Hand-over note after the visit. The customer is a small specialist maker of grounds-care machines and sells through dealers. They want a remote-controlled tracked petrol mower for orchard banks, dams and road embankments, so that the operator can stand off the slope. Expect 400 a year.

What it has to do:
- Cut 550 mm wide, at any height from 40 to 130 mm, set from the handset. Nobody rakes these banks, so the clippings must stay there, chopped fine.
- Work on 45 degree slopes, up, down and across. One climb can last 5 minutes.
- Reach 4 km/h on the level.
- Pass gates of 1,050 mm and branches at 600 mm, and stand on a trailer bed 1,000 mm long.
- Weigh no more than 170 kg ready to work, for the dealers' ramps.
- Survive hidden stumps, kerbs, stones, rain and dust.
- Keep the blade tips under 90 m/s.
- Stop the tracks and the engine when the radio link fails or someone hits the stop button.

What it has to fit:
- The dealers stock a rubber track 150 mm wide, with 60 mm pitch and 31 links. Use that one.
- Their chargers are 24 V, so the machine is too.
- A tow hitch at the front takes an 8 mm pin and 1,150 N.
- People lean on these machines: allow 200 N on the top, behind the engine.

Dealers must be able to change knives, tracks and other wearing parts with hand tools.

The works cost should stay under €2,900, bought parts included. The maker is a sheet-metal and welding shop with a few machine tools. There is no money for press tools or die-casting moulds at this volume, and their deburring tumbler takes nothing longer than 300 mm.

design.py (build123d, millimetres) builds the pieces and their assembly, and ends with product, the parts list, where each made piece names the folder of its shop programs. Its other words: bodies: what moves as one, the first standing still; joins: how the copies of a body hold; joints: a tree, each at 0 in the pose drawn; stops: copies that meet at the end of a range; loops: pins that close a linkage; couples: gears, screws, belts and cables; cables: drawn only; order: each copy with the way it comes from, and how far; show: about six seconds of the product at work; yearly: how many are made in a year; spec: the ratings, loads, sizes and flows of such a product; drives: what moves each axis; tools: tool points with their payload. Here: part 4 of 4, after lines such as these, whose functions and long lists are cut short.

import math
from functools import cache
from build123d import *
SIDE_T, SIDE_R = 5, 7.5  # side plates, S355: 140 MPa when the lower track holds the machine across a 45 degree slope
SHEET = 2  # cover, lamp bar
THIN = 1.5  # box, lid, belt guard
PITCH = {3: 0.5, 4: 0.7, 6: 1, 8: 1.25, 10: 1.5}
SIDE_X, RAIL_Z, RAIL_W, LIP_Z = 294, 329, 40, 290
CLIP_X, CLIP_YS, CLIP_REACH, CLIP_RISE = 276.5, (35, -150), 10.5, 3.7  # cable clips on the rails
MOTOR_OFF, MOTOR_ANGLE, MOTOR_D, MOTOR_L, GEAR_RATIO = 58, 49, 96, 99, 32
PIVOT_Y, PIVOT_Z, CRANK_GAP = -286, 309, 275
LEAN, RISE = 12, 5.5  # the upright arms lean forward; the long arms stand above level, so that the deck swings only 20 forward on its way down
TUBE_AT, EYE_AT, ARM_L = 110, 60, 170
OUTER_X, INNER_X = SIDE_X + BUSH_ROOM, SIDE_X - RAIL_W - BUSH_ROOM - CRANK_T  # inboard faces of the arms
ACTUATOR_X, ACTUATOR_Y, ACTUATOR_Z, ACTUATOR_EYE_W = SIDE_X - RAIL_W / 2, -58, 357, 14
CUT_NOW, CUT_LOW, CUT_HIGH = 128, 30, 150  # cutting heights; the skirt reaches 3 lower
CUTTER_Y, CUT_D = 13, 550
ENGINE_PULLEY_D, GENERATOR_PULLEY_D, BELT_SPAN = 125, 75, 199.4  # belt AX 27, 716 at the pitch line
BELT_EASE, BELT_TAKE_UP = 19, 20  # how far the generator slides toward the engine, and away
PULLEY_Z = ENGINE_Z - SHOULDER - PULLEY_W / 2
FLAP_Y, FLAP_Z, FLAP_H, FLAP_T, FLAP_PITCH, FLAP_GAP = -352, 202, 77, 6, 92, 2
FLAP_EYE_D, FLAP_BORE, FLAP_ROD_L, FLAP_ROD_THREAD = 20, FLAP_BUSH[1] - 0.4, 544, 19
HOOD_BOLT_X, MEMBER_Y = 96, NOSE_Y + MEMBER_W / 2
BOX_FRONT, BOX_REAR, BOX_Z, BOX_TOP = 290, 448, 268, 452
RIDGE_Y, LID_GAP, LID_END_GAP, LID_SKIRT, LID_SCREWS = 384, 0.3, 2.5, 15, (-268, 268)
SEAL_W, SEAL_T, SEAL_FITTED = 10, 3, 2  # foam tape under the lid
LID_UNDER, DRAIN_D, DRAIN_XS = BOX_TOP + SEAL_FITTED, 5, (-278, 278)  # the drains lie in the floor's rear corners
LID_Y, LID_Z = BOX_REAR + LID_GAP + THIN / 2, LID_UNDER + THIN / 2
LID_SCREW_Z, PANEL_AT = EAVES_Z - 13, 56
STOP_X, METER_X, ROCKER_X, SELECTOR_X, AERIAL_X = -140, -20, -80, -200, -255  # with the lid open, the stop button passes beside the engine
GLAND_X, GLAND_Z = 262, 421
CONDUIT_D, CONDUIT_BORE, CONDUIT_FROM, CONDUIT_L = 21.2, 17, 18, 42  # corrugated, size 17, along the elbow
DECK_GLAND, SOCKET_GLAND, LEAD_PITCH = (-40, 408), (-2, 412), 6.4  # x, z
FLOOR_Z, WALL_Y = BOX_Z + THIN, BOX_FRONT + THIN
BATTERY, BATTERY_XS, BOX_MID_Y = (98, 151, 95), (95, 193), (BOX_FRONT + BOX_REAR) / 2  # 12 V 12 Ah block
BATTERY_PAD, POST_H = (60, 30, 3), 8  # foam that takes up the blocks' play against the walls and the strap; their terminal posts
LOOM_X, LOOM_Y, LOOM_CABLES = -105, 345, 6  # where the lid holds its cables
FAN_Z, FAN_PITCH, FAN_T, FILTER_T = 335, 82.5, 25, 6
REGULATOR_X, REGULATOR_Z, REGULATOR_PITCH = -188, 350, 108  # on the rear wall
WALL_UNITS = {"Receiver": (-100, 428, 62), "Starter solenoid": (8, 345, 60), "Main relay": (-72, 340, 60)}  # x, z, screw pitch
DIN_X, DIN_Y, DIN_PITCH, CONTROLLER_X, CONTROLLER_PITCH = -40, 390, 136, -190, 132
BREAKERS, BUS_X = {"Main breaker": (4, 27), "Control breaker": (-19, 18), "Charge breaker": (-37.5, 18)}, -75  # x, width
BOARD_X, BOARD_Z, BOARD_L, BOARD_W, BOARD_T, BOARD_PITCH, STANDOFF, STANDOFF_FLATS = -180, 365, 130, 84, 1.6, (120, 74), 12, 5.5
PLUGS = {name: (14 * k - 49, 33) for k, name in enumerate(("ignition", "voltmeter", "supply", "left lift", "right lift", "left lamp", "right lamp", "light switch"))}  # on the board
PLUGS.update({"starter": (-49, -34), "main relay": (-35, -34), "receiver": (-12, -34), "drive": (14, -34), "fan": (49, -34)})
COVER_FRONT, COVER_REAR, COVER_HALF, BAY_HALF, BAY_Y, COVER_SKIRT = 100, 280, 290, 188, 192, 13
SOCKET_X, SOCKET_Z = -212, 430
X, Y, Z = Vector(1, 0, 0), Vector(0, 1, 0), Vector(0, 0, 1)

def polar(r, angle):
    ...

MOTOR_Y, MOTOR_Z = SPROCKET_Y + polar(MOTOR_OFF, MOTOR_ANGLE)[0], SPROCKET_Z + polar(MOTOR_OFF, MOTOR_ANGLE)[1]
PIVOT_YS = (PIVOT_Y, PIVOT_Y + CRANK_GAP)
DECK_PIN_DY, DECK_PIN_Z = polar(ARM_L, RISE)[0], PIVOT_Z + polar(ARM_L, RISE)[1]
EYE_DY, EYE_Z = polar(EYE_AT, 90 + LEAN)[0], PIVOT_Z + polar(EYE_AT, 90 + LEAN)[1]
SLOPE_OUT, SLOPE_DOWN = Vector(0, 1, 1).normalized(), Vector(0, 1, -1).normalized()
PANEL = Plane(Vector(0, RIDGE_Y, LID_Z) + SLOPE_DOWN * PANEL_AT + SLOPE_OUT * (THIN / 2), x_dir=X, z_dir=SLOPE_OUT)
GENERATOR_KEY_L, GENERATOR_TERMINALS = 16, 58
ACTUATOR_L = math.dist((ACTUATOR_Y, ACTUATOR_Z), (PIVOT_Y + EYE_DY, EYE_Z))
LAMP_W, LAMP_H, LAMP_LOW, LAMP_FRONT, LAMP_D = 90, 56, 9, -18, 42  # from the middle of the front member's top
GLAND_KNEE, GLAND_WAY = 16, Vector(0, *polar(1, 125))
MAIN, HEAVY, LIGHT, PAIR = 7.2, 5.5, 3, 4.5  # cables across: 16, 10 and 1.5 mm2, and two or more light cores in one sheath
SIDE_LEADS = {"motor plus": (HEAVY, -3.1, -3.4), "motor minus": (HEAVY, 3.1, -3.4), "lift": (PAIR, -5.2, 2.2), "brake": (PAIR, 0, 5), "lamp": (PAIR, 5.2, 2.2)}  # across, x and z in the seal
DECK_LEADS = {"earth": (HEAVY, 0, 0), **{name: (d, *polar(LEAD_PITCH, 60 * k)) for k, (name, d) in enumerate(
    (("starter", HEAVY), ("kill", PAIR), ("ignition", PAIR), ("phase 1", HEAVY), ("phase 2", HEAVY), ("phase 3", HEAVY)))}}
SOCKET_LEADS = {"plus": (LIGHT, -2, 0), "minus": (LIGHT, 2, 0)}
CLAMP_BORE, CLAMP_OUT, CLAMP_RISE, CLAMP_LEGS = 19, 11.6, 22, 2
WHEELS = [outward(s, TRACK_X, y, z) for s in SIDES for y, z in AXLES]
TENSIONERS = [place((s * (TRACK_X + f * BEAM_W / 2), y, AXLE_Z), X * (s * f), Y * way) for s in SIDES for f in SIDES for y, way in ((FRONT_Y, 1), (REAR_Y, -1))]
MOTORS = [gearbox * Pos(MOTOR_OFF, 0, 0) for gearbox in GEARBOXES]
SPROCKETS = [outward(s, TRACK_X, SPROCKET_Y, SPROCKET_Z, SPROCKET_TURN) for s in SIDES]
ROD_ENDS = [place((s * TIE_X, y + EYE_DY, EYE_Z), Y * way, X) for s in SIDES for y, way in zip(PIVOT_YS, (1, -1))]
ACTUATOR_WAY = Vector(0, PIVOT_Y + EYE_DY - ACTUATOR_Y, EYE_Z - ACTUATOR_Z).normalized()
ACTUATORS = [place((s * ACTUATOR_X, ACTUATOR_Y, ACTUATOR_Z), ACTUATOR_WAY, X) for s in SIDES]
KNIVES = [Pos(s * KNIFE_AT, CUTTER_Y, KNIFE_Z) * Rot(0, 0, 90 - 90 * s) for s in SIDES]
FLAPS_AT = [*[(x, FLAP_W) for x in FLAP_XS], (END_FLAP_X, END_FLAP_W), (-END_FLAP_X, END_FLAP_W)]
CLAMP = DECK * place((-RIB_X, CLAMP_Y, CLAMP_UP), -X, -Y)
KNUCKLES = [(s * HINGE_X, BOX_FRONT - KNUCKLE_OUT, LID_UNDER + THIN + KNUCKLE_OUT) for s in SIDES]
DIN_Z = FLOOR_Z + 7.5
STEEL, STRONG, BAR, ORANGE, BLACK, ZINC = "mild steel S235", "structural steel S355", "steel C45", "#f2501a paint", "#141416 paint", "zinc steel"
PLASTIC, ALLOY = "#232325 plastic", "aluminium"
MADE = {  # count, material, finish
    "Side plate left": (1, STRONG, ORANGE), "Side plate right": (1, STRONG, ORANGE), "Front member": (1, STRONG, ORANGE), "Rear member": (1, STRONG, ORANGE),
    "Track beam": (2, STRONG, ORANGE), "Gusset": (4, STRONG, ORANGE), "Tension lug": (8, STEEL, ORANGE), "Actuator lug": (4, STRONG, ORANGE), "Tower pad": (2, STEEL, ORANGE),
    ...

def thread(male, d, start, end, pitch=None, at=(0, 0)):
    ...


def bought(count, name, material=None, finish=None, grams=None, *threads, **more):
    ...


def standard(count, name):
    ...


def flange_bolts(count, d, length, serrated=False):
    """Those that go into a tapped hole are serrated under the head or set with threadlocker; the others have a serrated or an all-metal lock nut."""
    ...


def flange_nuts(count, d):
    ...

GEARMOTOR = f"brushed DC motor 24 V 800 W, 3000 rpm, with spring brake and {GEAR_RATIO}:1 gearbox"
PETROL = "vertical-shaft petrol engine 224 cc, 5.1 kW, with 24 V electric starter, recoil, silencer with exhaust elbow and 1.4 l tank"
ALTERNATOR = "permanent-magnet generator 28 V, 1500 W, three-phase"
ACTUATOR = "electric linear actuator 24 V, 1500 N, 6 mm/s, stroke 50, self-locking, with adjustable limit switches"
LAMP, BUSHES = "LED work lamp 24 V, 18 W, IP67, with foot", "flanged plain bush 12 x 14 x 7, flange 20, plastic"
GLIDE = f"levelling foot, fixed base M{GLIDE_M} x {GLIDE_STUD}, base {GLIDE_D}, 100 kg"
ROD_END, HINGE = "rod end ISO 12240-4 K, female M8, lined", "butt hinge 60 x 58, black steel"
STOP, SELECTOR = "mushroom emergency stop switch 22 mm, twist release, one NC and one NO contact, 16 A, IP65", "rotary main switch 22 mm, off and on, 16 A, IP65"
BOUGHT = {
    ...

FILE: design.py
    "Standoff": bought(4, f"hexagon standoff M3 x {STANDOFF}, female-female, {STANDOFF_FLATS} across flats, brass", "brass", "brass", 2.11,
                       *[thread(False, 3, end, STANDOFF / 2) for end in (0, STANDOFF)]),
    "Board screw": standard(4, "ISO7045 M3x6"), "Standoff screw": standard(4, "ISO7045 M3x6"),  # set with threadlocker
    "Fan": bought(1, "box fan 92 mm, 24 V 4 W", "PBT-GF30", PLASTIC, 95), "Fan screw": standard(4, "ISO7045 M4x40"), "Fan nut": standard(8, "ISO10511 M4"),
    "Air filter": bought(2, "fan filter 92 mm, washable mat in a frame, IP54", "PP", PLASTIC, 18), "Filter screw": standard(4, "ISO7045 M4x16"),
    "Conduit gland": bought(2, "elbow conduit gland M25 x 1.5, with five-hole seal", "PA6", PLASTIC, 28, thread(True, 25, 0, -10, 1.5)),
    "Conduit": bought(2, f"corrugated conduit, size {CONDUIT_BORE}, {CONDUIT_L} long", "PA6", PLASTIC, 3),
    "Gland nut": bought(2, "gland lock nut M25 x 1.5", "PA6", PLASTIC, 4, thread(False, 25, 0, 6, 1.5)),
    "Deck gland": bought(1, "multiple cable gland M32 x 1.5, seven-hole seal, IP65", "PA6", PLASTIC, 36, thread(True, 32, 0, -10, 1.5)),
    "Deck gland nut": bought(1, "gland lock nut M32 x 1.5", "PA6", PLASTIC, 5, thread(False, 32, 0, 6, 1.5)),
    "Socket gland": bought(1, "multiple cable gland M16 x 1.5, two-hole seal, IP65", "PA6", PLASTIC, 7, thread(True, 16, 0, -8, 1.5)),
    "Socket gland nut": bought(1, "gland lock nut M16 x 1.5", "PA6", PLASTIC, 2, thread(False, 16, 0, 5, 1.5)),
    "Lid seal": bought(1, f"self-adhesive EPDM foam tape {SEAL_W} x {SEAL_T}, 940 long", "foam", "black rubber", 4),
    "Hinge lid leaf": bought(2, HINGE, "steel", BLACK, 35), "Hinge box leaf": bought(2, HINGE, "steel", BLACK, 40),
    "Hinge screw": bought(4, "ISO7045 M4x8", finish="blackened steel"), "Lid screw": standard(2, "ISO7045 M4x8"),  # with a nylon locking patch
    "Hinge nut": standard(4, "CLINCH M4"), "Lid nut": standard(2, "CLINCH M4"), "Loom clip": bought(1, "self-adhesive flat cable clip, opening 31 x 5.5", "PA6", "white plastic", 3),
    "Stop button body": bought(1, STOP, "PA6", "yellow plastic", 14, thread(True, 22, 0, -13, 1)), "Stop button head": bought(1, STOP, "PA6", "red plastic", 10),
    "Stop button nut": bought(1, STOP, "PA6", PLASTIC, 2, thread(False, 22, 0, 6, 1)), "Stop button contacts": bought(1, STOP, "PA6", PLASTIC, 22),
    "Main switch": bought(1, SELECTOR, "PA6", PLASTIC, 16, thread(True, 22, 0, -13, 1)),
    "Main switch nut": bought(1, SELECTOR, "PA6", PLASTIC, 2, thread(False, 22, 0, 6, 1)), "Main switch contacts": bought(1, SELECTOR, "PA6", PLASTIC, 16),
    "Voltmeter": bought(1, "waterproof panel voltmeter 5 to 48 V, 48 x 29, snap-in", "ABS", PLASTIC, 18),
    "Light switch": bought(1, "sealed snap-in rocker switch 24 V 6 A, on and off", "PA6", PLASTIC, 5),
    "Aerial": bought(1, "stub aerial 2.4 GHz, bulkhead M6", "TPU", PLASTIC, 8, thread(True, 6, 0, -9)), "Aerial nut": bought(1, "brass panel nut M6", "brass", "brass", 1, thread(False, 6, 0, 3)),
    "Post bolt": flange_bolts(2, 6, 16), "Post nut": flange_nuts(2, 6), "Cover screw": flange_bolts(4, 6, 10, True),
    "Charging socket": bought(1, "two-pole charging socket 30 V 10 A, M16, with cap", "PA6", "yellow plastic", 14, thread(True, 16, 0, -16, 1)),
    "Socket nut": bought(1, "panel nut M16 x 1", ZINC, ZINC, 4, thread(False, 16, 0, 4, 1)),
}
COUNT = {name: entry[0] for name, entry in {**MADE, **BOUGHT}.items()}
PIECES = {name: {"folder": name.lower().replace(" ", "_"), "material": material, "finish": finish} for name, (_, material, finish) in MADE.items()}
PIECES.update({name: entry for name, (_, entry) in BOUGHT.items()})


def of(name, *numbers):
    """These copies of a piece, or all of them."""
    return [f"{name}-{n}" for n in numbers or range(1, COUNT[name] + 1)]


def every(*names):
    return [copy for name in names for copy in of(name)]


def share(k, parts, *names):
    """The k-th of so many equal shares of these pieces' copies: one side's, or one wheel's."""
    return [copy for name in names for copy in of(name)[k * COUNT[name] // parts:(k + 1) * COUNT[name] // parts]]


def unit(name):
    return [piece for piece, entry in PIECES.items() if entry.get("bought") == name]


def xyz(point):
    return [round(v, 4) for v in point]


# ---------------------------------------------------------------- what moves

HANDS = (("left", 1), ("right", -1))
WHEEL_NAMES = [f"{hand} {name}" for hand, _ in HANDS for name in ("front idler", "roller", "rear idler")]
WHEEL_COPIES = [f"{name}-{n}" for n in (1, 2) for name in ("Front idler", "Roller", "Idler")]
CRANK_FITTINGS = ("Pivot nut", "Deck pin", "Deck pin washer", "Deck pin bolt", "Eye washer", "Eye nut", "Rod end ball")
DECK_WELDMENT = ("Deck top", "Deck ring", "Deck cheek", "Engine seat", "Deck rib", "Front rib", "Rear rib", "Deck lug", "Glide lug", "Jack lug")
FLAPS = every("Flap", "End flap")
LIFT = [math.degrees(math.asin((DECK_PIN_Z - PIVOT_Z + cut - CUT_NOW) / ARM_L)) - RISE for cut in (CUT_LOW, CUT_HIGH)]
STROKE = [round(math.dist((ACTUATOR_Y - PIVOT_Y, ACTUATOR_Z - PIVOT_Z), polar(EYE_AT, 90 + LEAN + a)) - ACTUATOR_L, 2) for a in LIFT]


def hinge(name, on, at, axis=X, **more):
    return {"name": name, "type": "hinge", "on": on, "moves": name, "at": xyz(at), "axis": xyz(axis), **more}


def loop(a, b, at):
    return {"between": [a, b], "at": xyz(at), "axis": xyz(X)}


bodies = {
    "frame": [],
    "front crank": every("Crank arm", "Front bell crank", "Cross tube", "Front pivot pin", "Eye sleeve", "Front eye bolt") + share(0, 4, *CRANK_FITTINGS) + share(2, 4, *CRANK_FITTINGS),
    "deck": every(*DECK_WELDMENT, *[piece for piece in unit(PETROL) if piece != "Crankshaft"], "Deck bush", "Jack screw", "Jack nut", "Flap rod", "Flap rod washer", "Flap rod nut",
                  "Flap ring", *unit(GLIDE), "Glide nut", "Lead clamp", "Lead clamp bolt", "Lead clamp nut", "Engine bolt", "Generator", "Generator bolt", "V-belt", "Belt guard", "Guard bolt"),
    "cutter": every("Crankshaft", "Crankshaft key", "Engine pulley", "Blade hub", "Knife carrier", "Cutter bolt", "Carrier bolt", "Knife bush", "Knife bolt", "Knife nut"),
    "generator rotor": every("Generator rotor", "Generator key", "Generator pulley", "Pulley end plate", "Pulley bolt"),
}
joints = [
    hinge("front crank", "frame", (0, PIVOT_Y, PIVOT_Z)),
    hinge("deck", "front crank", (0, PIVOT_Y + DECK_PIN_DY, DECK_PIN_Z)),
    hinge("cutter", "deck", (0, CUTTER_Y, PULLEY_Z), -Z),
    hinge("generator rotor", "deck", (0, CUTTER_Y + BELT_SPAN, PULLEY_Z), -Z),
]
loops, couples = [], [{"follows": "generator rotor", "drive": "cutter", "between": ["Generator pulley-1", "Engine pulley-1"], "belt": "V-belt-1"}]
# Engine: 14 N m at its governed 2800 rpm; the knives' tips run at 81 m/s.
# Each track: 2.55 N m x 32 x 0.9 = 73 N m at 40 A, twice that at the driver's 80 A; 4.05 km/h. Together they pull 1280 N; on a 45 degree climb gravity takes 1110 N at 160 kg and 1180 N at 170.
# The centre of mass lies 242 up and 51 behind the middle. Nose uphill, with fuel and oil, it stands 46 degrees with the deck fully up, and more at lower cuts and across a slope.
# Over 30 degrees the board slows the tracks and their starts and stops, and at 50 it stops the engine.
# Settings that bolts then lock (the idlers in their slots, the generator on its jack screw) and the engine's throttle lever are no joints here
drives = [{"joint": "cutter", "by": ["Engine block-1", "Crankshaft-1"], "rated": 14, "peak": 15, "speed": 2800 * 6}]
for k, (hand, s) in enumerate(HANDS):
    sprocket, rotor, crank, tie, cylinder, ram, n = *[f"{hand} {name}" for name in ("sprocket", "rotor", "rear crank", "tie rod", "actuator", "lift")], k + 1
    bodies[sprocket] = share(k, 2, "Sprocket", "Gearbox shaft", "Sprocket key", "Sprocket end plate", "Sprocket bolt", "Tower bearing outer ring")
    bodies[rotor] = of("Motor rotor", n)
    bodies[crank] = share(k, 2, "Rear bell crank", "Rear pivot pin", "Rear eye bolt") + share(2 * k + 1, 4, *CRANK_FITTINGS)
    bodies[tie] = share(k, 2, "Tie rod", "Rod end", "Tie rod nut")
    bodies[cylinder], bodies[ram] = share(k, 2, "Actuator housing", "Actuator motor"), of("Actuator rod", n)
    joints += [
        hinge(sprocket, "frame", SPROCKETS[k].position), hinge(rotor, "frame", MOTORS[k].position),
        hinge(crank, "frame", (s * INNER_X, PIVOT_YS[1], PIVOT_Z)), hinge(tie, "front crank", ROD_ENDS[2 * k].position), hinge(cylinder, "frame", ACTUATORS[k].position),
        {"name": ram, "type": "slide", "on": cylinder, "moves": ram, "at": xyz(ACTUATORS[k].position), "axis": xyz(ACTUATOR_WAY), "range": STROKE},  # its limit switches are set to these ends
    ]
    loops += [loop(ram, "front crank", (s * ACTUATOR_X, PIVOT_Y + EYE_DY, EYE_Z)), loop(tie, crank, ROD_ENDS[2 * k + 1].position),
              loop("deck", crank, (s * INNER_X, PIVOT_YS[1] + DECK_PIN_DY, DECK_PIN_Z))]
    couples.append({"follows": rotor, "drive": sprocket, "ratio": -GEAR_RATIO, "between": [f"Motor rotor-{n}", f"Gearbox shaft-{n}"], "unit": True})
    drives += [{"joint": sprocket, "by": [f"Motor can-{n}", f"Motor rotor-{n}"], "rated": 73, "peak": 147, "speed": 562, "brake": True},
               {"joint": ram, "by": [f"Actuator housing-{n}", f"Actuator rod-{n}"], "rated": 1500, "peak": 2000, "speed": 6, "brake": True}]
    bodies[f"knife {n}"] = of("Knife", n)
    joints.append(hinge(f"knife {n}", "cutter", KNIVES[k].position, Z, holds_by="load"))  # the spin flings it out, a stone knocks it back
for k, name in enumerate(WHEEL_NAMES):
    bodies[name] = [WHEEL_COPIES[k], *share(k, 6, "Wheel bearing outer ring")]
    joints.append(hinge(name, "frame", WHEELS[k].position))
    couples.append({"follows": name, "drive": f"{HANDS[k // 3][0]} sprocket", "between": [WHEEL_COPIES[k], f"Sprocket-{k // 3 + 1}"], "belt": f"Track-{k // 3 + 1}"})
for k, (copy, (x, _)) in enumerate(zip(FLAPS, FLAPS_AT)):
    bodies[f"flap {k + 1}"] = [copy, *share(k, 6, "Flap bush")]
    joints.append(hinge(f"flap {k + 1}", "deck", (x, FLAP_Y, FLAP_Z), slack=True))

# The lid opens forward once its two screws are out, and lies on the top cover, far past its balance point.
LID_OPEN, UNSCREWED = 185.5, round(360 * 8 / PITCH[4])
bodies["lid"] = every("Lid", "Lid seal", "Hinge lid leaf", "Hinge screw", "Hinge nut", "Loom clip", *unit(STOP), *unit(SELECTOR), "Voltmeter", "Light switch", "Aerial", "Aerial nut")
for n, x in enumerate(LID_SCREWS, 1):
    bodies[f"lid screw {n}"] = of("Lid screw", n)
    joints.append({**hinge(f"lid screw {n}", "frame", (x, LID_Y, LID_SCREW_Z), Y), "type": "screw", "pitch": PITCH[4], "range": [0, UNSCREWED], "comes_out": True})
joints.append(hinge("lid", "frame", KNUCKLES[0], range=[0, LID_OPEN], after={"lid screw 1": UNSCREWED, "lid screw 2": UNSCREWED}))
stops = [{"joint": "lid", "at": 0, "between": ["Lid-1", "Box tray-1"]}, {"joint": "lid", "at": LID_OPEN, "between": ["Lid-1", "Top cover-1"]}]

# ---------------------------------------------------------------- joins


def join(kind, to, copies):
    return [[copy, to, kind] for copy in copies]


joins = [
    *join("weld", "Deck top-1", every(*DECK_WELDMENT[1:-1])), *join("weld", "Deck ring-1", of("Deck cheek")), *join("weld", "Engine seat-1", of("Jack lug")),
    *join("weld", "Front rib-1", of("Deck rib") + of("Deck lug", 1, 3)), *join("press", "Flap rod-1", of("Flap ring")), *[[a, b, "press"] for a, b in zip(of("Conduit"), of("Conduit gland"))],
    *join("weld", "Cross tube-1", every("Crank arm", "Front bell crank")), *join("weld", "Bumper-1", of("Clevis lug")), *join("weld", "Box tray-1", every("Box end", "Cover lug")),
    *join("press", "Box tray-1", every("Stud", "Lid nut")), *join("press", "Lid-1", of("Hinge nut")),  # self-clinching: the sheet flows into an undercut
    *join("glue", "Lid-1", every("Loom clip", "Lid seal")), *join("glue", "Battery strap-1", of("Battery foam")), *join("glue", "Lamp bar-1", of("Hood buffer")),  # self-adhesive
    *join("snap", "Lid-1", every("Voltmeter", "Light switch")),
    *join("snap", "DIN rail-1", every(*BREAKERS, "Terminal block")),
    *[[a, b, "weld"] for a, b in zip(of("Tension rod"), of("Tension bracket"))], *[[a, b, "press"] for a, b in zip(of("Deck bush"), of("Deck lug"))],
]
for k, (hand, s) in enumerate(HANDS):
    plate, n = f"Side plate {hand}-1", k + 1
    joins += join("weld", plate, every("Front member", "Rear member") + share(k, 2, "Track beam", "Gusset", "Actuator lug"))
    joins += join("weld", f"Track beam-{n}", share(k, 2, "Gusset", "Tension lug", "Tower pad")) + join("weld", f"Tower-{n}", share(k, 2, "Tower foot", "Tower stub"))
    joins += join("press", plate, share(k, 2, "Pivot bush")) + join("press", f"Sprocket-{n}", of("Tower bearing outer ring", n))
    joins += join("weld", f"Rear rib-{n}", [f"Deck rib-{n}", f"Deck lug-{2 * n}"])
for k, copy in enumerate(FLAPS):
    joins += join("press", copy, share(k, 6, "Flap bush"))  # the rubber stretches over them
for k, copy in enumerate(of("Battery")):
    joins += join("glue", copy, share(k, 2, "Battery pad"))  # self-adhesive
for k, copy in enumerate(WHEEL_COPIES):
    joins += join("press", copy, share(k, 6, "Wheel bearing outer ring"))

# ---------------------------------------------------------------- order of assembly


def put(copies, way=None, travel=60):
    copies = [copies] if isinstance(copies, str) else copies
    return {"put": copies, "from": xyz(way), "travel": travel} if way else {"put": copies}


def led(copies, *moves):
    return {"put": copies, "path": [xyz(move) for move in moves]}


def group(name, steps, way, travel, **more):
    return [{"group": name, "steps": steps}, {**put("@" + name, way, travel), **more}]


def wheel_steps(k):
    out, bearings = X * HANDS[k // 3][1], [share(2 * k + j, 12, "Wheel bearing inner ring", "Wheel bearing outer ring") for j in (0, 1)]
    outer, inner = share(k, 6, "Axle spacer")
    return group(WHEEL_NAMES[k], [
        put(WHEEL_COPIES[k]), put(bearings[0], -out), put(of("Axle", k + 1), -out, 100), put(of("Bearing spacer", k + 1), out), put(bearings[1], out),
        put(outer, out, 40), put(inner, -out, 40)], -Z, 150)


def tensioner_steps(k):
    along, out = Plane(TENSIONERS[k]).x_dir, Plane(TENSIONERS[k]).z_dir
    bracket, bar, nut, lock_nut, bolt = share(k, 8, "Tension bracket", "Tension rod", "Tension nut", "Tension lock nut", "Idler bolt")
    return [*group(f"tensioner {k + 1}", [put(bracket), put(bar, along), put(nut, along)], -along, 120), put(lock_nut, along, 50), put(bolt, out, 35)]

def frame_steps(k):
    out = X * HANDS[k][1]
    return [put(share(k, 2, "Track beam"), out, 100), put(share(k, 2, "Gusset", "Actuator lug", "Tower pad"), Z), put(share(k, 2, "Tension lug"), -Z)]


def bush_steps(k):
    """Once the frame is welded, reamed and coated."""
    out, bushes = X * HANDS[k][1], share(k, 2, "Pivot bush")
    return [put(bushes[::2], out, 20), put(bushes[1::2], -out, 20)]


def drive_steps(k):
    out, mine = X * HANDS[k][1], lambda *names: share(k, 2, *names)
    washers, bolts = mine("Roller washer"), mine("Roller bolt")
    return [
        put(washers[0], out, 20), put(bolts[0], out, 35), put(washers[1], -out, 20), put(bolts[1], -out, 35),
        put(mine(*unit(GEARMOTOR)), out, 200), put(mine("Gearbox bolt"), out, 40), put(mine("Gearbox nut"), -out, 25),
        put(mine("Sprocket key"), Plane(SPROCKETS[k]).x_dir, 20), put(mine("Sprocket"), out, 100), put(mine("Sprocket end plate"), out), put(mine("Sprocket bolt"), out),
        put(mine("Tower bearing inner ring", "Tower bearing outer ring"), out, 30), put(mine("Tower shim"), out),
        *group(f"{HANDS[k][0]} tower", [put(mine("Tower foot")), put(mine("Tower"), Z), put(mine("Tower stub"), -out, 40)], out, 80),
        put(mine("Tower washer"), Z, 15), put(mine("Tower bolt"), Z, 20)]


def lift_steps(k):
    out, mine = X * HANDS[k][1], lambda *names: share(k, 2, *names)
    ends = [share(2 * k + j, 4, "Rod end", "Rod end ball") for j in (0, 1)]
    return [
        put(mine("Rear bell crank"), (Z * 2 - Y * 3).normalized(), 120), put(mine("Front pivot pin", "Rear pivot pin"), out, 90), put(mine("Pivot nut"), -out, 25),
        put(mine("Deck pin"), -out, 25), put(mine("Deck pin washer"), -out, 25), put(mine("Deck pin bolt"), -out, 35),
        *group(f"{HANDS[k][0]} actuator", [put(mine(*unit(ACTUATOR))), put(mine("Eye sleeve", "Lug sleeve"), out)], (Y + Z).normalized(), 120,
               turn={"at": [0, PIVOT_Y + EYE_DY, EYE_Z], "axis": xyz(X), "angle": 12}),
        put(mine("Front eye bolt", "Rear eye bolt", "Actuator bolt"), out, 90), put(mine("Actuator nut"), -out, 20), led(mine("Eye washer"), out * -35, Y * 30 + Z * 150),
        *group(f"{HANDS[k][0]} tie rod", [put(mine("Tie rod")), put(mine("Tie rod nut")[0], -Y, 30), put(mine("Tie rod nut")[1], Y, 30), put(ends[0], -Y, 30), put(ends[1], Y, 30)], -out, 60),
        put(mine("Eye nut"), -out, 35)]


def flap_steps(k):
    bushes = share(k, 6, "Flap bush")
    return group(f"flap {k + 1}", [put(FLAPS[k]), put(bushes[0], X, 15), put(bushes[1], -X, 15)], -Z, 100)


def battery_steps(k):
    pads = zip(share(k, 2, "Battery pad"), (X * (2 * k - 1), Y, -Y))
    return group(f"battery {k + 1}", [put(of("Battery", k + 1)), *[put(pad, way, 20) for pad, way in pads]], Z, 200)


DECK_STEPS = [
    put("Deck top-1"), put("Deck ring-1", -Z), put(of("Deck cheek"), -Z, 120), put(every("Engine seat", "Deck lug", "Glide lug"), Z, 120), put(every("Jack lug", "Deck rib"), Z),
    put(every("Front rib", "Rear rib"), Z, 120), put(of("Deck bush", 1, 2), X, 20), put(of("Deck bush", 3, 4), -X, 20),
    put(share(0, 2, *unit(GLIDE)), X, 35), put("Glide nut-1", -X, 20), put(share(1, 2, *unit(GLIDE)), -X, 35), put("Glide nut-2", X, 20),
    *[step for n in (1, 2) for step in group(f"jack {n}", [put(of("Jack screw", n)), put(of("Jack nut", n), Y, 50)], -Y, 50)],
    put("Lead clamp-1", -X, 30), led(of("Lead clamp bolt"), X * -45, Z * 120), put("Lead clamp nut-1", X, 20),
    *[step for k in range(6) for step in flap_steps(k)], put(of("Flap ring"), -Z, 100), put("Flap rod-1", X, FLAP_ROD_L + 10),
    put("Flap rod washer-1", X, 30), put("Flap rod nut-1", X, 30), put("Flap rod washer-2", -X, 30), put("Flap rod nut-2", -X, 30),
]
ENGINE_STEPS = [  # onto the deck once it hangs, so that a driver has reached the lift's screws from inboard
    put(every(*unit(PETROL)), Z, 300), led(every(*unit(ALTERNATOR)), Y * BELT_TAKE_UP, Z * 250), put(of("Generator bolt"), Z, 30), put(every("Crankshaft key", "Generator key"), X, 20),
    put(every("Engine pulley", "Generator pulley"), -Z, 80), put("Pulley end plate-1", -Z, 20), put("Pulley bolt-1", -Z, 30),
    {"put": of("V-belt"), "in_place": "wound"},  # endless: laid in with the generator slid forward
    put(every("Engine bolt", "Blade hub"), -Z, 80), put("Belt guard-1", -Z, 120), put(of("Guard bolt"), -Z, 40),
    *group("carrier", [put("Knife carrier-1"), put(of("Knife"), -Z), put(of("Knife bush"), -Z, 20), put(of("Knife bolt"), -Z, 45), put(of("Knife nut"), Z, 30)], -Z, 80),
    put(every("Cutter bolt", "Carrier bolt"), -Z, 40),
]
ON_FLOOR, ON_HINGES, ON_WALL, ON_REAR = range(1, 5), range(5, 9), range(1, 7), range(7, 9)  # studs and their nuts; the units' screws and nuts
BOX_STEPS = [
    put("Box tray-1"), put("Box end-1", X), put("Box end-2", -X), put(of("Cover lug"), -Y), put(of("Lid nut"), -Y, 10), put(of("Stud", *ON_FLOOR), -Z, 20), put(of("Stud", *ON_HINGES), Y, 20),
    put(every("Conduit gland", "Deck gland", "Socket gland"), -Y, 30), put(every("Gland nut", "Deck gland nut", "Socket gland nut"), Y, 20), put(of("Conduit"), Vector(0, -GLAND_WAY.Z, GLAND_WAY.Y), 20),
    put("Drive controller-1", Z, 200), put("DIN rail-1", Z, 200), put(of("Stud nut", *ON_FLOOR), Z, 20),
    put("Air filter-1", Z, 180), put(of("Filter screw"), X, 25), put(of("Fan nut", 1, 2, 3, 4), -X, 15),
    put(every("Regulator", "Receiver"), Z, 200), led(every("Starter solenoid", "Main relay"), Y * 30, Z * 200),
    put(of("Unit screw", *ON_WALL), -Y, 20), put(of("Unit nut", *ON_WALL), Y, 15), put(of("Unit screw", *ON_REAR), Y, 20), put(of("Unit nut", *ON_REAR), -Y, 15),
    {"group": "board", "steps": [put("Control board-1"), put(of("Standoff"), -Y, 20), put(of("Board screw"), Y, 20)]}, led(["@board"], Y * 30, Z * 200), put(of("Standoff screw"), -Y, 20),
]
LID_STEPS = [
    put("Lid-1"), put(every("Stop button body", "Stop button head") + every("Main switch", "Voltmeter", "Light switch", "Aerial"), SLOPE_OUT, 40),
    put(every("Stop button nut", "Main switch nut", "Aerial nut"), -SLOPE_OUT, 25), put(every("Stop button contacts", "Main switch contacts"), -SLOPE_OUT, 25),
    put(every("Hinge nut", "Loom clip", "Lid seal"), -Z, 20),
]
order = [
    put("Side plate left-1"), put("Front member-1", -Y), put("Rear member-1", Y, 100), put("Side plate right-1", -X, 100), *frame_steps(0), *frame_steps(1), *bush_steps(0), *bush_steps(1),
    *[step for k in range(6) for step in wheel_steps(k)], *[step for k in range(8) for step in tensioner_steps(k)], *drive_steps(0), *drive_steps(1),
    put(of("Crush sleeve"), -Y), *group("bumper", [put("Bumper-1"), put(of("Clevis lug"), -Y)], -Y, 120), put(of("Bumper bolt"), -Y, 100), put(of("Bumper nut"), Y, 35),
    put(every(*unit(LAMP)), Z), put(of("Lamp bolt"), Z, 25), put(of("Lamp nut"), -Z), *group("lamp bar", [put("Lamp bar-1"), put(of("Hood buffer"), -Z, 80)], Z, 100),
    put(of("Lamp bar washer"), Z, 20), put(of("Lamp bar bolt"), Z, 30), put(of("Lamp bar nut"), -Z),
    put(of("Actuator cable clip"), Z, 20), put(of("Clip screw"), Z, 25), put(of("Lamp cable clip"), -Z, 45), put(of("Clip nut"), -Z, 45),
    put(of("Post"), Z), put(of("Post bolt"), Z, 25), put(of("Post nut"), -Z, 45),
    *group("deck", DECK_STEPS, -Z, 400),
    *group("front crank", [put("Cross tube-1"), put("Front bell crank-1", X, 80), put("Crank arm-1", X), put("Front bell crank-2", -X, 80), put("Crank arm-2", -X)], Z, 250),
    *lift_steps(0), *lift_steps(1), *ENGINE_STEPS,
    *group("box", BOX_STEPS, Y, 200), put(of("Box bolt", 3, 4), Z, 40), put(of("Box nut", 3, 4), -Z, 70),
    put("Air filter-2", Z, 180), put("Fan-1", Z, 180), put(of("Fan nut", 5, 6, 7, 8), Z, 180), put(of("Fan screw"), -X, 50),
    *battery_steps(0), *battery_steps(1), *group("strap", [put("Battery strap-1"), put("Battery foam-1", -Z, 110)], Z, 200),
    put(of("Box bolt", 1, 2), Z, 40), put(of("Box nut", 1, 2), -Z, 70), put(every(*BREAKERS, "Terminal block"), Z, 200),
    *group("lid", LID_STEPS, Z, 120), put(every(*unit(HINGE)), -Y, 35), put(of("Stud nut", *ON_HINGES), -Y, 15), put(of("Hinge screw"), Z, 20), put(of("Lid screw"), Y, 20),
    *group("top cover", [put("Top cover-1"), put("Charging socket-1", -Y, 30), put("Socket nut-1", Y, 25)], Z, 80), put(of("Cover screw"), Z, 20),
    {"put": of("Track"), "in_place": "wound"},  # endless: levered on with the idlers slid in
]

# ---------------------------------------------------------------- cables


def cable(d, colour, *points):
    """Runs straight between points (x, y, z), or (x, y, z, body) off the frame, and takes each corner at 3.2 diameters' radius."""
    line, on = [Vector(*p[:3]) for p in points], [p[3] if len(p) > 3 else "frame" for p in points]
    ways = [(b - a).normalized() for a, b in zip(line, line[1:])]
    through = [[on[0], xyz(line[0]), xyz(ways[0])]]
    for corner, body, come, go in zip(line[1:], on[1:], ways, ways[1:]):
        lead = 3.2 * d * math.tan(math.radians(come.get_angle(go) / 2))
        through += [[body, xyz(corner - come * lead), xyz(come)], [body, xyz(corner + go * lead), xyz(go)]]
    return {"d": d, "finish": f"{colour} rubber", "through": through + [[on[-1], xyz(line[-1]), xyz(ways[-1])]]}


def bundled(dx, dz, *points):
    """The points of one lead of a bundle that leaves the box's front wall along these points; dx and dz place it in the gland's seal."""
    line = [Vector(*p[:3]) for p in points]
    ways, at = [(b - a).normalized() for a, b in zip(line, line[1:])], line[0] + Vector(dx, 0, dz)
    lead = [tuple(at)]
    for point, corner, come, go in zip(points[1:], line[1:], ways, [*ways[1:], ways[-1]]):
        at += come * ((corner - at).dot(come + go) / come.dot(come + go))
        lead.append((*at, *point[3:]))
    return lead


def up(x, y, z, top):
    return (x, y, z), (x, y, top)


POST_ROW, POST_TOP = BOX_MID_Y + 16 - BATTERY[1] / 2, FLOOR_Z + BATTERY[2] + POST_H


def post(k, sign, top):
    return up(BATTERY_XS[k] + 32 * sign, POST_ROW, POST_TOP, top)


def beside_post(k, sign, way):
    return BATTERY_XS[k] + 32 * sign + 6 * way, POST_ROW, POST_TOP - POST_H / 2


def bus(k, sign, top, aside=0):
    return up(BUS_X + 22.5 - 9 * k + aside, DIN_Y - 7 * sign, DIN_Z + 36, top)


def breaker(name, y, top, aside=0):
    return up(BREAKERS[f"{name} breaker"][0] + aside, DIN_Y + y, DIN_Z + 42, top)


def stud(name, sign, y):
    """A ring lug leaves the stud toward the rear."""
    (x, z, _), (out, high) = WALL_UNITS[name], (23, 30) if name == "Main relay" else (24, 36)
    return (x + 13 * sign, WALL_Y + out, z + high), (x + 13 * sign, y, z + high)


def driver(sign, k, top):
    return up(CONTROLLER_X + 48 * sign, DIN_Y - 27 + 18 * k, FLOOR_Z + 30, top)


def plug(name, y, aside=0):
    x, z = BOARD_X - PLUGS[name][0] + aside, BOARD_Z + PLUGS[name][1]
    return (x, WALL_Y + STANDOFF + BOARD_T, z), (x, y, z)


def panel(x, depth, half, lead):
    """From an instrument's upper face, up the slope."""
    return [(*PANEL.from_local_coords((x, -along, -depth)), "lid") for along in (half, half + lead)]


def loom(k):
    """Up the hinge wall, with slack below, and through the lid's clip."""
    x, z = LOOM_X + 5 * (k - (LOOM_CABLES - 1) / 2), LID_UNDER - 4.25
    return (x, 320, 386), (x, 320, z, "lid"), (x, 372, z, "lid")


def to_deck(name, inside, clamped_to):
    """From inside the box through the gland, round a hanging bight, and forward through the clamp on the deck."""
    (x, z), (cx, _, cz) = DECK_GLAND, (CLAMP * Pos(0, CLAMP_RISE, CLAMP_OUT)).position
    return bundled(*DECK_LEADS[name][1:], (x, inside, z), (x, 228, z), (cx - 16, 228, z), (cx - 16, 250, cz, "deck"), (cx, 180, cz, "deck"), (cx, clamped_to, cz, "deck"))


def to_side(s, name, inside, beyond):
    """From inside the box, round the elbow and on past the conduit's end."""
    x, knee, (_, dx, dz), length = s * GLAND_X, BOX_FRONT - GLAND_KNEE, SIDE_LEADS[name], CONDUIT_FROM + CONDUIT_L + beyond
    return bundled(s * dx, dz, (x, inside, GLAND_Z), (x, knee, GLAND_Z), (x, knee - GLAND_WAY.Z * length, GLAND_Z + GLAND_WAY.Y * length))


def across(s, x, name, y, beyond):
    """Up under the lid at x, across the box for the left side, and out through that side's gland."""
    high = GLAND_Z + 12 + SIDE_LEADS[name][2]
    return [(x, y, high)] + [(215, y, high)] * (s > 0) + to_side(s, name, y, beyond)


def to_socket(name, inside, outside):
    x, z, dx = *SOCKET_GLAND, SOCKET_LEADS[name][1]
    return (x + dx, inside, z), (x + dx, outside, z), (x + dx - 18, outside, SOCKET_Z), (SOCKET_X - dx, outside, SOCKET_Z), (SOCKET_X - dx, COVER_FRONT + 16, SOCKET_Z)


def back(points):
    return points[::-1]


# Supply: two 12 V 12 Ah AGM starter blocks in series. The generator (three phases of 41 A, 10 mm2) charges them at 28 V and 50 A through the regulator and a 63 A breaker,
#   on the battery's side of the main breaker: with that open, nothing on the rails is live and the engine stops.
#   The generator alone keeps up the tracks' rated pull to 2.4 km/h. The board reads the rail's voltage and slows the tracks under 23 V, and over 29 V when they brake downhill.
# Power rail, 24 V, 100 A breaker, 16 mm2, 82 A rated and 160 A for 10 s: block (200 A) > main relay (200 A) > drive controller > each motor (40 A, 80 A peak) by two 10 mm2 leads,
#   and its brake (0.6 A) by a pair; starter solenoid > starter (35 A, 10 mm2), with an earth lead to the engine.
# Control rail, 24 V, 16 A breaker, 1.5 mm2: charging socket; main switch > stop button > control board. The stop button drops the main relay, so that the brakes close,
#   and the ignition relay, which then earths the magneto; its second contact earths the magneto too, by a pair of its own. Loss of radio, or 50 degrees on the board's tilt sensor, drops both relays.
# Board outputs, each kind on a plug that fits no other: lift actuators (2 x 3 A, reversed by two relays), lamps (2 x 0.75 A, by a relay or the light switch), solenoid's coil (1.5 A),
#   main relay's coil (0.3 A), ignition, fan and voltmeter.
# Logic rail, 5 V 0.2 A from the board: receiver, tilt sensor, and two pulse lines to the drive controller.
# The seven leads to the deck are gripped in the gland and in the clamp; the bight between is some 50 longer than their way with the deck fully down.
GENERATOR_FRONT, CONTACTS_HALF = CUTTER_Y + BELT_SPAN - GENERATOR_TERMINALS, 19
cables = [
    cable(MAIN, "red", beside_post(0, 1, 1), beside_post(1, -1, -1)),
    cable(MAIN, "red", *post(1, 1, 409), (225, 358, 409), *back(breaker("Main", -32, 409, 7))),
    cable(MAIN, "black", *post(0, -1, 397), (63, 397, 397), *back(bus(0, -1, 397))),
    cable(MAIN, "red", *breaker("Main", 30, 353), *back(bus(0, 1, 353))),
    cable(MAIN, "red", *stud("Main relay", 1, 340), *back(bus(1, 1, 370))),
    cable(MAIN, "red", *stud("Main relay", -1, 340), *back(driver(1, 0, 362))),
    cable(MAIN, "black", *bus(4, -1, 342), *back(driver(1, 2, 342))),
    cable(HEAVY, "red", (REGULATOR_X + 47, 430, 362), (-100, 430, 362), *back(breaker("Charge", 30, 362))),
    cable(HEAVY, "red", *breaker("Charge", -35, 340), *back(breaker("Main", -35, 340, -5))),
    cable(HEAVY, "black", (REGULATOR_X + 47, 421, 353), (-105, 421, 353), *back(bus(2, -1, 353))),
    cable(HEAVY, "red", *bus(2, 1, 381), (-70, 343, 381), *back(stud("Starter solenoid", 1, 343))),
    cable(HEAVY, "red", *stud("Starter solenoid", -1, 334), *to_deck("starter", 334, 105), (-190, 40, 286, "deck"), (-190, -27, 286, "deck"), (-148, -27, 286, "deck")),
    cable(HEAVY, "black", *bus(1, -1, 408), *to_deck("earth", 372, CUTTER_Y + 20), (-83, CUTTER_Y + 20, 268, "deck")),
    cable(PAIR, "blue", *plug("ignition", 332), *to_deck("ignition", 332, 62), (-130, 40, 326, "deck"), (-76, 40, 326, "deck")),
    cable(PAIR, "blue", *panel(STOP_X + 6, 24, CONTACTS_HALF, 20), *back(loom(3)), (LOOM_X + 2.5, 356, 386), (-80, 341, 414), *to_deck("kill", 341, 75), (-127, 46, 340, "deck"), (-73, 46, 340, "deck")),
    cable(LIGHT, "red", *breaker("Control", -23, 412, -3), *to_socket("plus", 345, 250)),
    cable(LIGHT, "black", beside_post(0, -1, -1), (38, POST_ROW, 368.5), (38, 322, 405), *to_socket("minus", 322, 256)),
    cable(LIGHT, "red", *bus(3, 1, 330), (-73, 438, 330), (-45, 438, 332), *back(breaker("Control", 36, 332))),
    cable(LIGHT, "red", *breaker("Control", -23, 390, 3), (-30, 352, 390), (LOOM_X - 7.5, 352, 390), *loom(1), (-150, 376, 444, "lid"), *back(panel(SELECTOR_X, 30, CONTACTS_HALF, 16))),
    cable(LIGHT, "red", *[(*PANEL.from_local_coords((x, 0, -30)), "lid") for x in (SELECTOR_X + 10, STOP_X - 10)]),
    cable(LIGHT, "red", *plug("supply", 335, 2.5), (LOOM_X - 2.5, 346, 380), *loom(2), *back(panel(STOP_X - 5, 24, CONTACTS_HALF, 16))),
    cable(LIGHT, "black", *bus(3, -1, 378), (-161, 372, 378), *back(plug("supply", 340, -2.5))),
    cable(PAIR, "grey", *plug("voltmeter", 326), (-125, 345, 374), (LOOM_X + 12.5, 345, 378), *loom(5), *back(panel(METER_X, 10, 13, 26))),
    cable(PAIR, "grey", *plug("light switch", 324), (-229, 372, 386), (LOOM_X + 7.5, 372, 386), *loom(4), *back(panel(ROCKER_X, 9, 9.5, 28))),
    cable(2, "black", (-116, WALL_Y + 16, 422), (-116, 315, 422), (LOOM_X - 12.5, 315, 390), (LOOM_X - 21, 330, 390), (LOOM_X - 12.5, 320, 430), *loom(0)[1:], (-240, 380, 446, "lid"), *back(panel(AERIAL_X, 7, 3, 30))),
    cable(PAIR, "grey", *plug("starter", 346), (8, 346, 331), (8, WALL_Y + 39, 331)),
    cable(PAIR, "grey", *plug("main relay", 352), (-72, 352, 340), (-72, WALL_Y + 36, 340)),
    cable(PAIR, "grey", *plug("receiver", 327), (-84, 327, 422), (-84, WALL_Y + 16, 422)),
    cable(PAIR, "grey", *plug("drive", 370), (BOARD_X - PLUGS["drive"][0], 370, FLOOR_Z + 44)),
    cable(PAIR, "grey", *plug("fan", 328), (THIN + FILTER_T + FAN_T - SIDE_X, 328, FAN_Z - 25)),
]
for k in range(3):
    x, lead = REGULATOR_X + 9.4 * (0.5 + k), to_deck(f"phase {k + 1}", 350 + 7 * k, 104 + 6.5 * k)
    z, (bend_y, low) = lead[0][2], lead[-1][1:3]
    cables.append(cable(HEAVY, "black", (x, BOX_REAR - THIN - 32, REGULATOR_Z), (x, lead[0][1], REGULATOR_Z), (x, lead[0][1], z), *lead, (8 - 8 * k, bend_y, low, "deck"), (8 - 8 * k, GENERATOR_FRONT, low, "deck")))
for k, (hand, s) in enumerate(HANDS):
    clipped, over, under = s * (CLIP_X - CLIP_REACH), RAIL_Z + CLIP_RISE, RAIL_Z - SIDE_T - CLIP_RISE
    for j, (name, colour) in enumerate((("motor plus", "red"), ("motor minus", "black"))):
        lead = across(s, -200, name, 349 + 7 * j, 8)[k:]
        cables.append(cable(HEAVY, colour, *driver(-1, 2 * k + j, 405), *lead, (lead[-1][0], MOTOR_Y - 8, MOTOR_Z + 47.4)))
    lift, lamp, brake_x = plug(f"{hand} lift", 330), plug(f"{hand} lamp", 342), CONTROLLER_X - 18 - 14 * k
    cables += [
        cable(PAIR, "grey", *up(brake_x, 360, FLOOR_Z + 44, 375), (brake_x, 336, 400), *across(s, brake_x, "brake", 336, 8), (s * 184, 212, 386), (s * 184, 212, MOTOR_Z + 32.5)),
        cable(PAIR, "black", *lift, *across(s, lift[0][0], "lift", 330, 40), (s * 259, 135, over), (s * 259, 80, over), (clipped, 55, over),
              (clipped, 5, over), (s * ACTUATOR_X, -25, over), (s * ACTUATOR_X, ACTUATOR_Y, 342, f"{hand} actuator"), (s * ACTUATOR_X, ACTUATOR_Y - 21, 343, f"{hand} actuator")),
        cable(PAIR, "black", *lamp, *across(s, lamp[0][0], "lamp", 342, 45), (clipped, 150, 309), (clipped, 85, 309), (clipped, 55, under),
              (clipped, -322, under), (clipped, -318, 278), (s * 216, -318, 278), (s * 216, -318, 360), (s * 216, MEMBER_Y + LAMP_FRONT + LAMP_D - 12, 360)),
    ]

product = {
    "name": "Remote-controlled tracked petrol mower", "yearly": 400, "pieces": PIECES,
    "bodies": bodies, "joins": joins, "joints": joints, "loops": loops, "couples": couples, "drives": drives, "stops": stops, "order": order, "cables": cables,
    "tools": [{"on": "Knife carrier-1", "at": [0, CUTTER_Y, CUT_NOW], "payload_kg": 0}],  # it carries nothing
    "spec": {
        "size": [910, 890, None], "grams": 140000, "volts": 24,
        "loads": [{"joint": "left sprocket", "newton_metres": 147}, {"on": "Clevis lug-1", "newtons": 1150, "way": [0, -1, 0]},  # the whole tow load, on one lug
                  {"on": "Top cover-1", "newtons": 200, "way": [0, 0, -1], "at": [0, (BAY_Y + COVER_REAR) / 2, BOX_TOP + SHEET]}],
    },
    "show": [
        {"light": True, "seconds": 0.5},
        {"move": {"left lift": STROKE[0], "right lift": STROKE[0], "cutter": 720}, "seconds": 2},
        {"move": {"left sprocket": 360, "right sprocket": 360, "cutter": 2160}, "seconds": 2, "steady": True},
        {"move": {"left sprocket": 540, "right sprocket": 180, "left lift": 0, "right lift": 0, "cutter": 2880}, "seconds": 1.5},
    ],
}
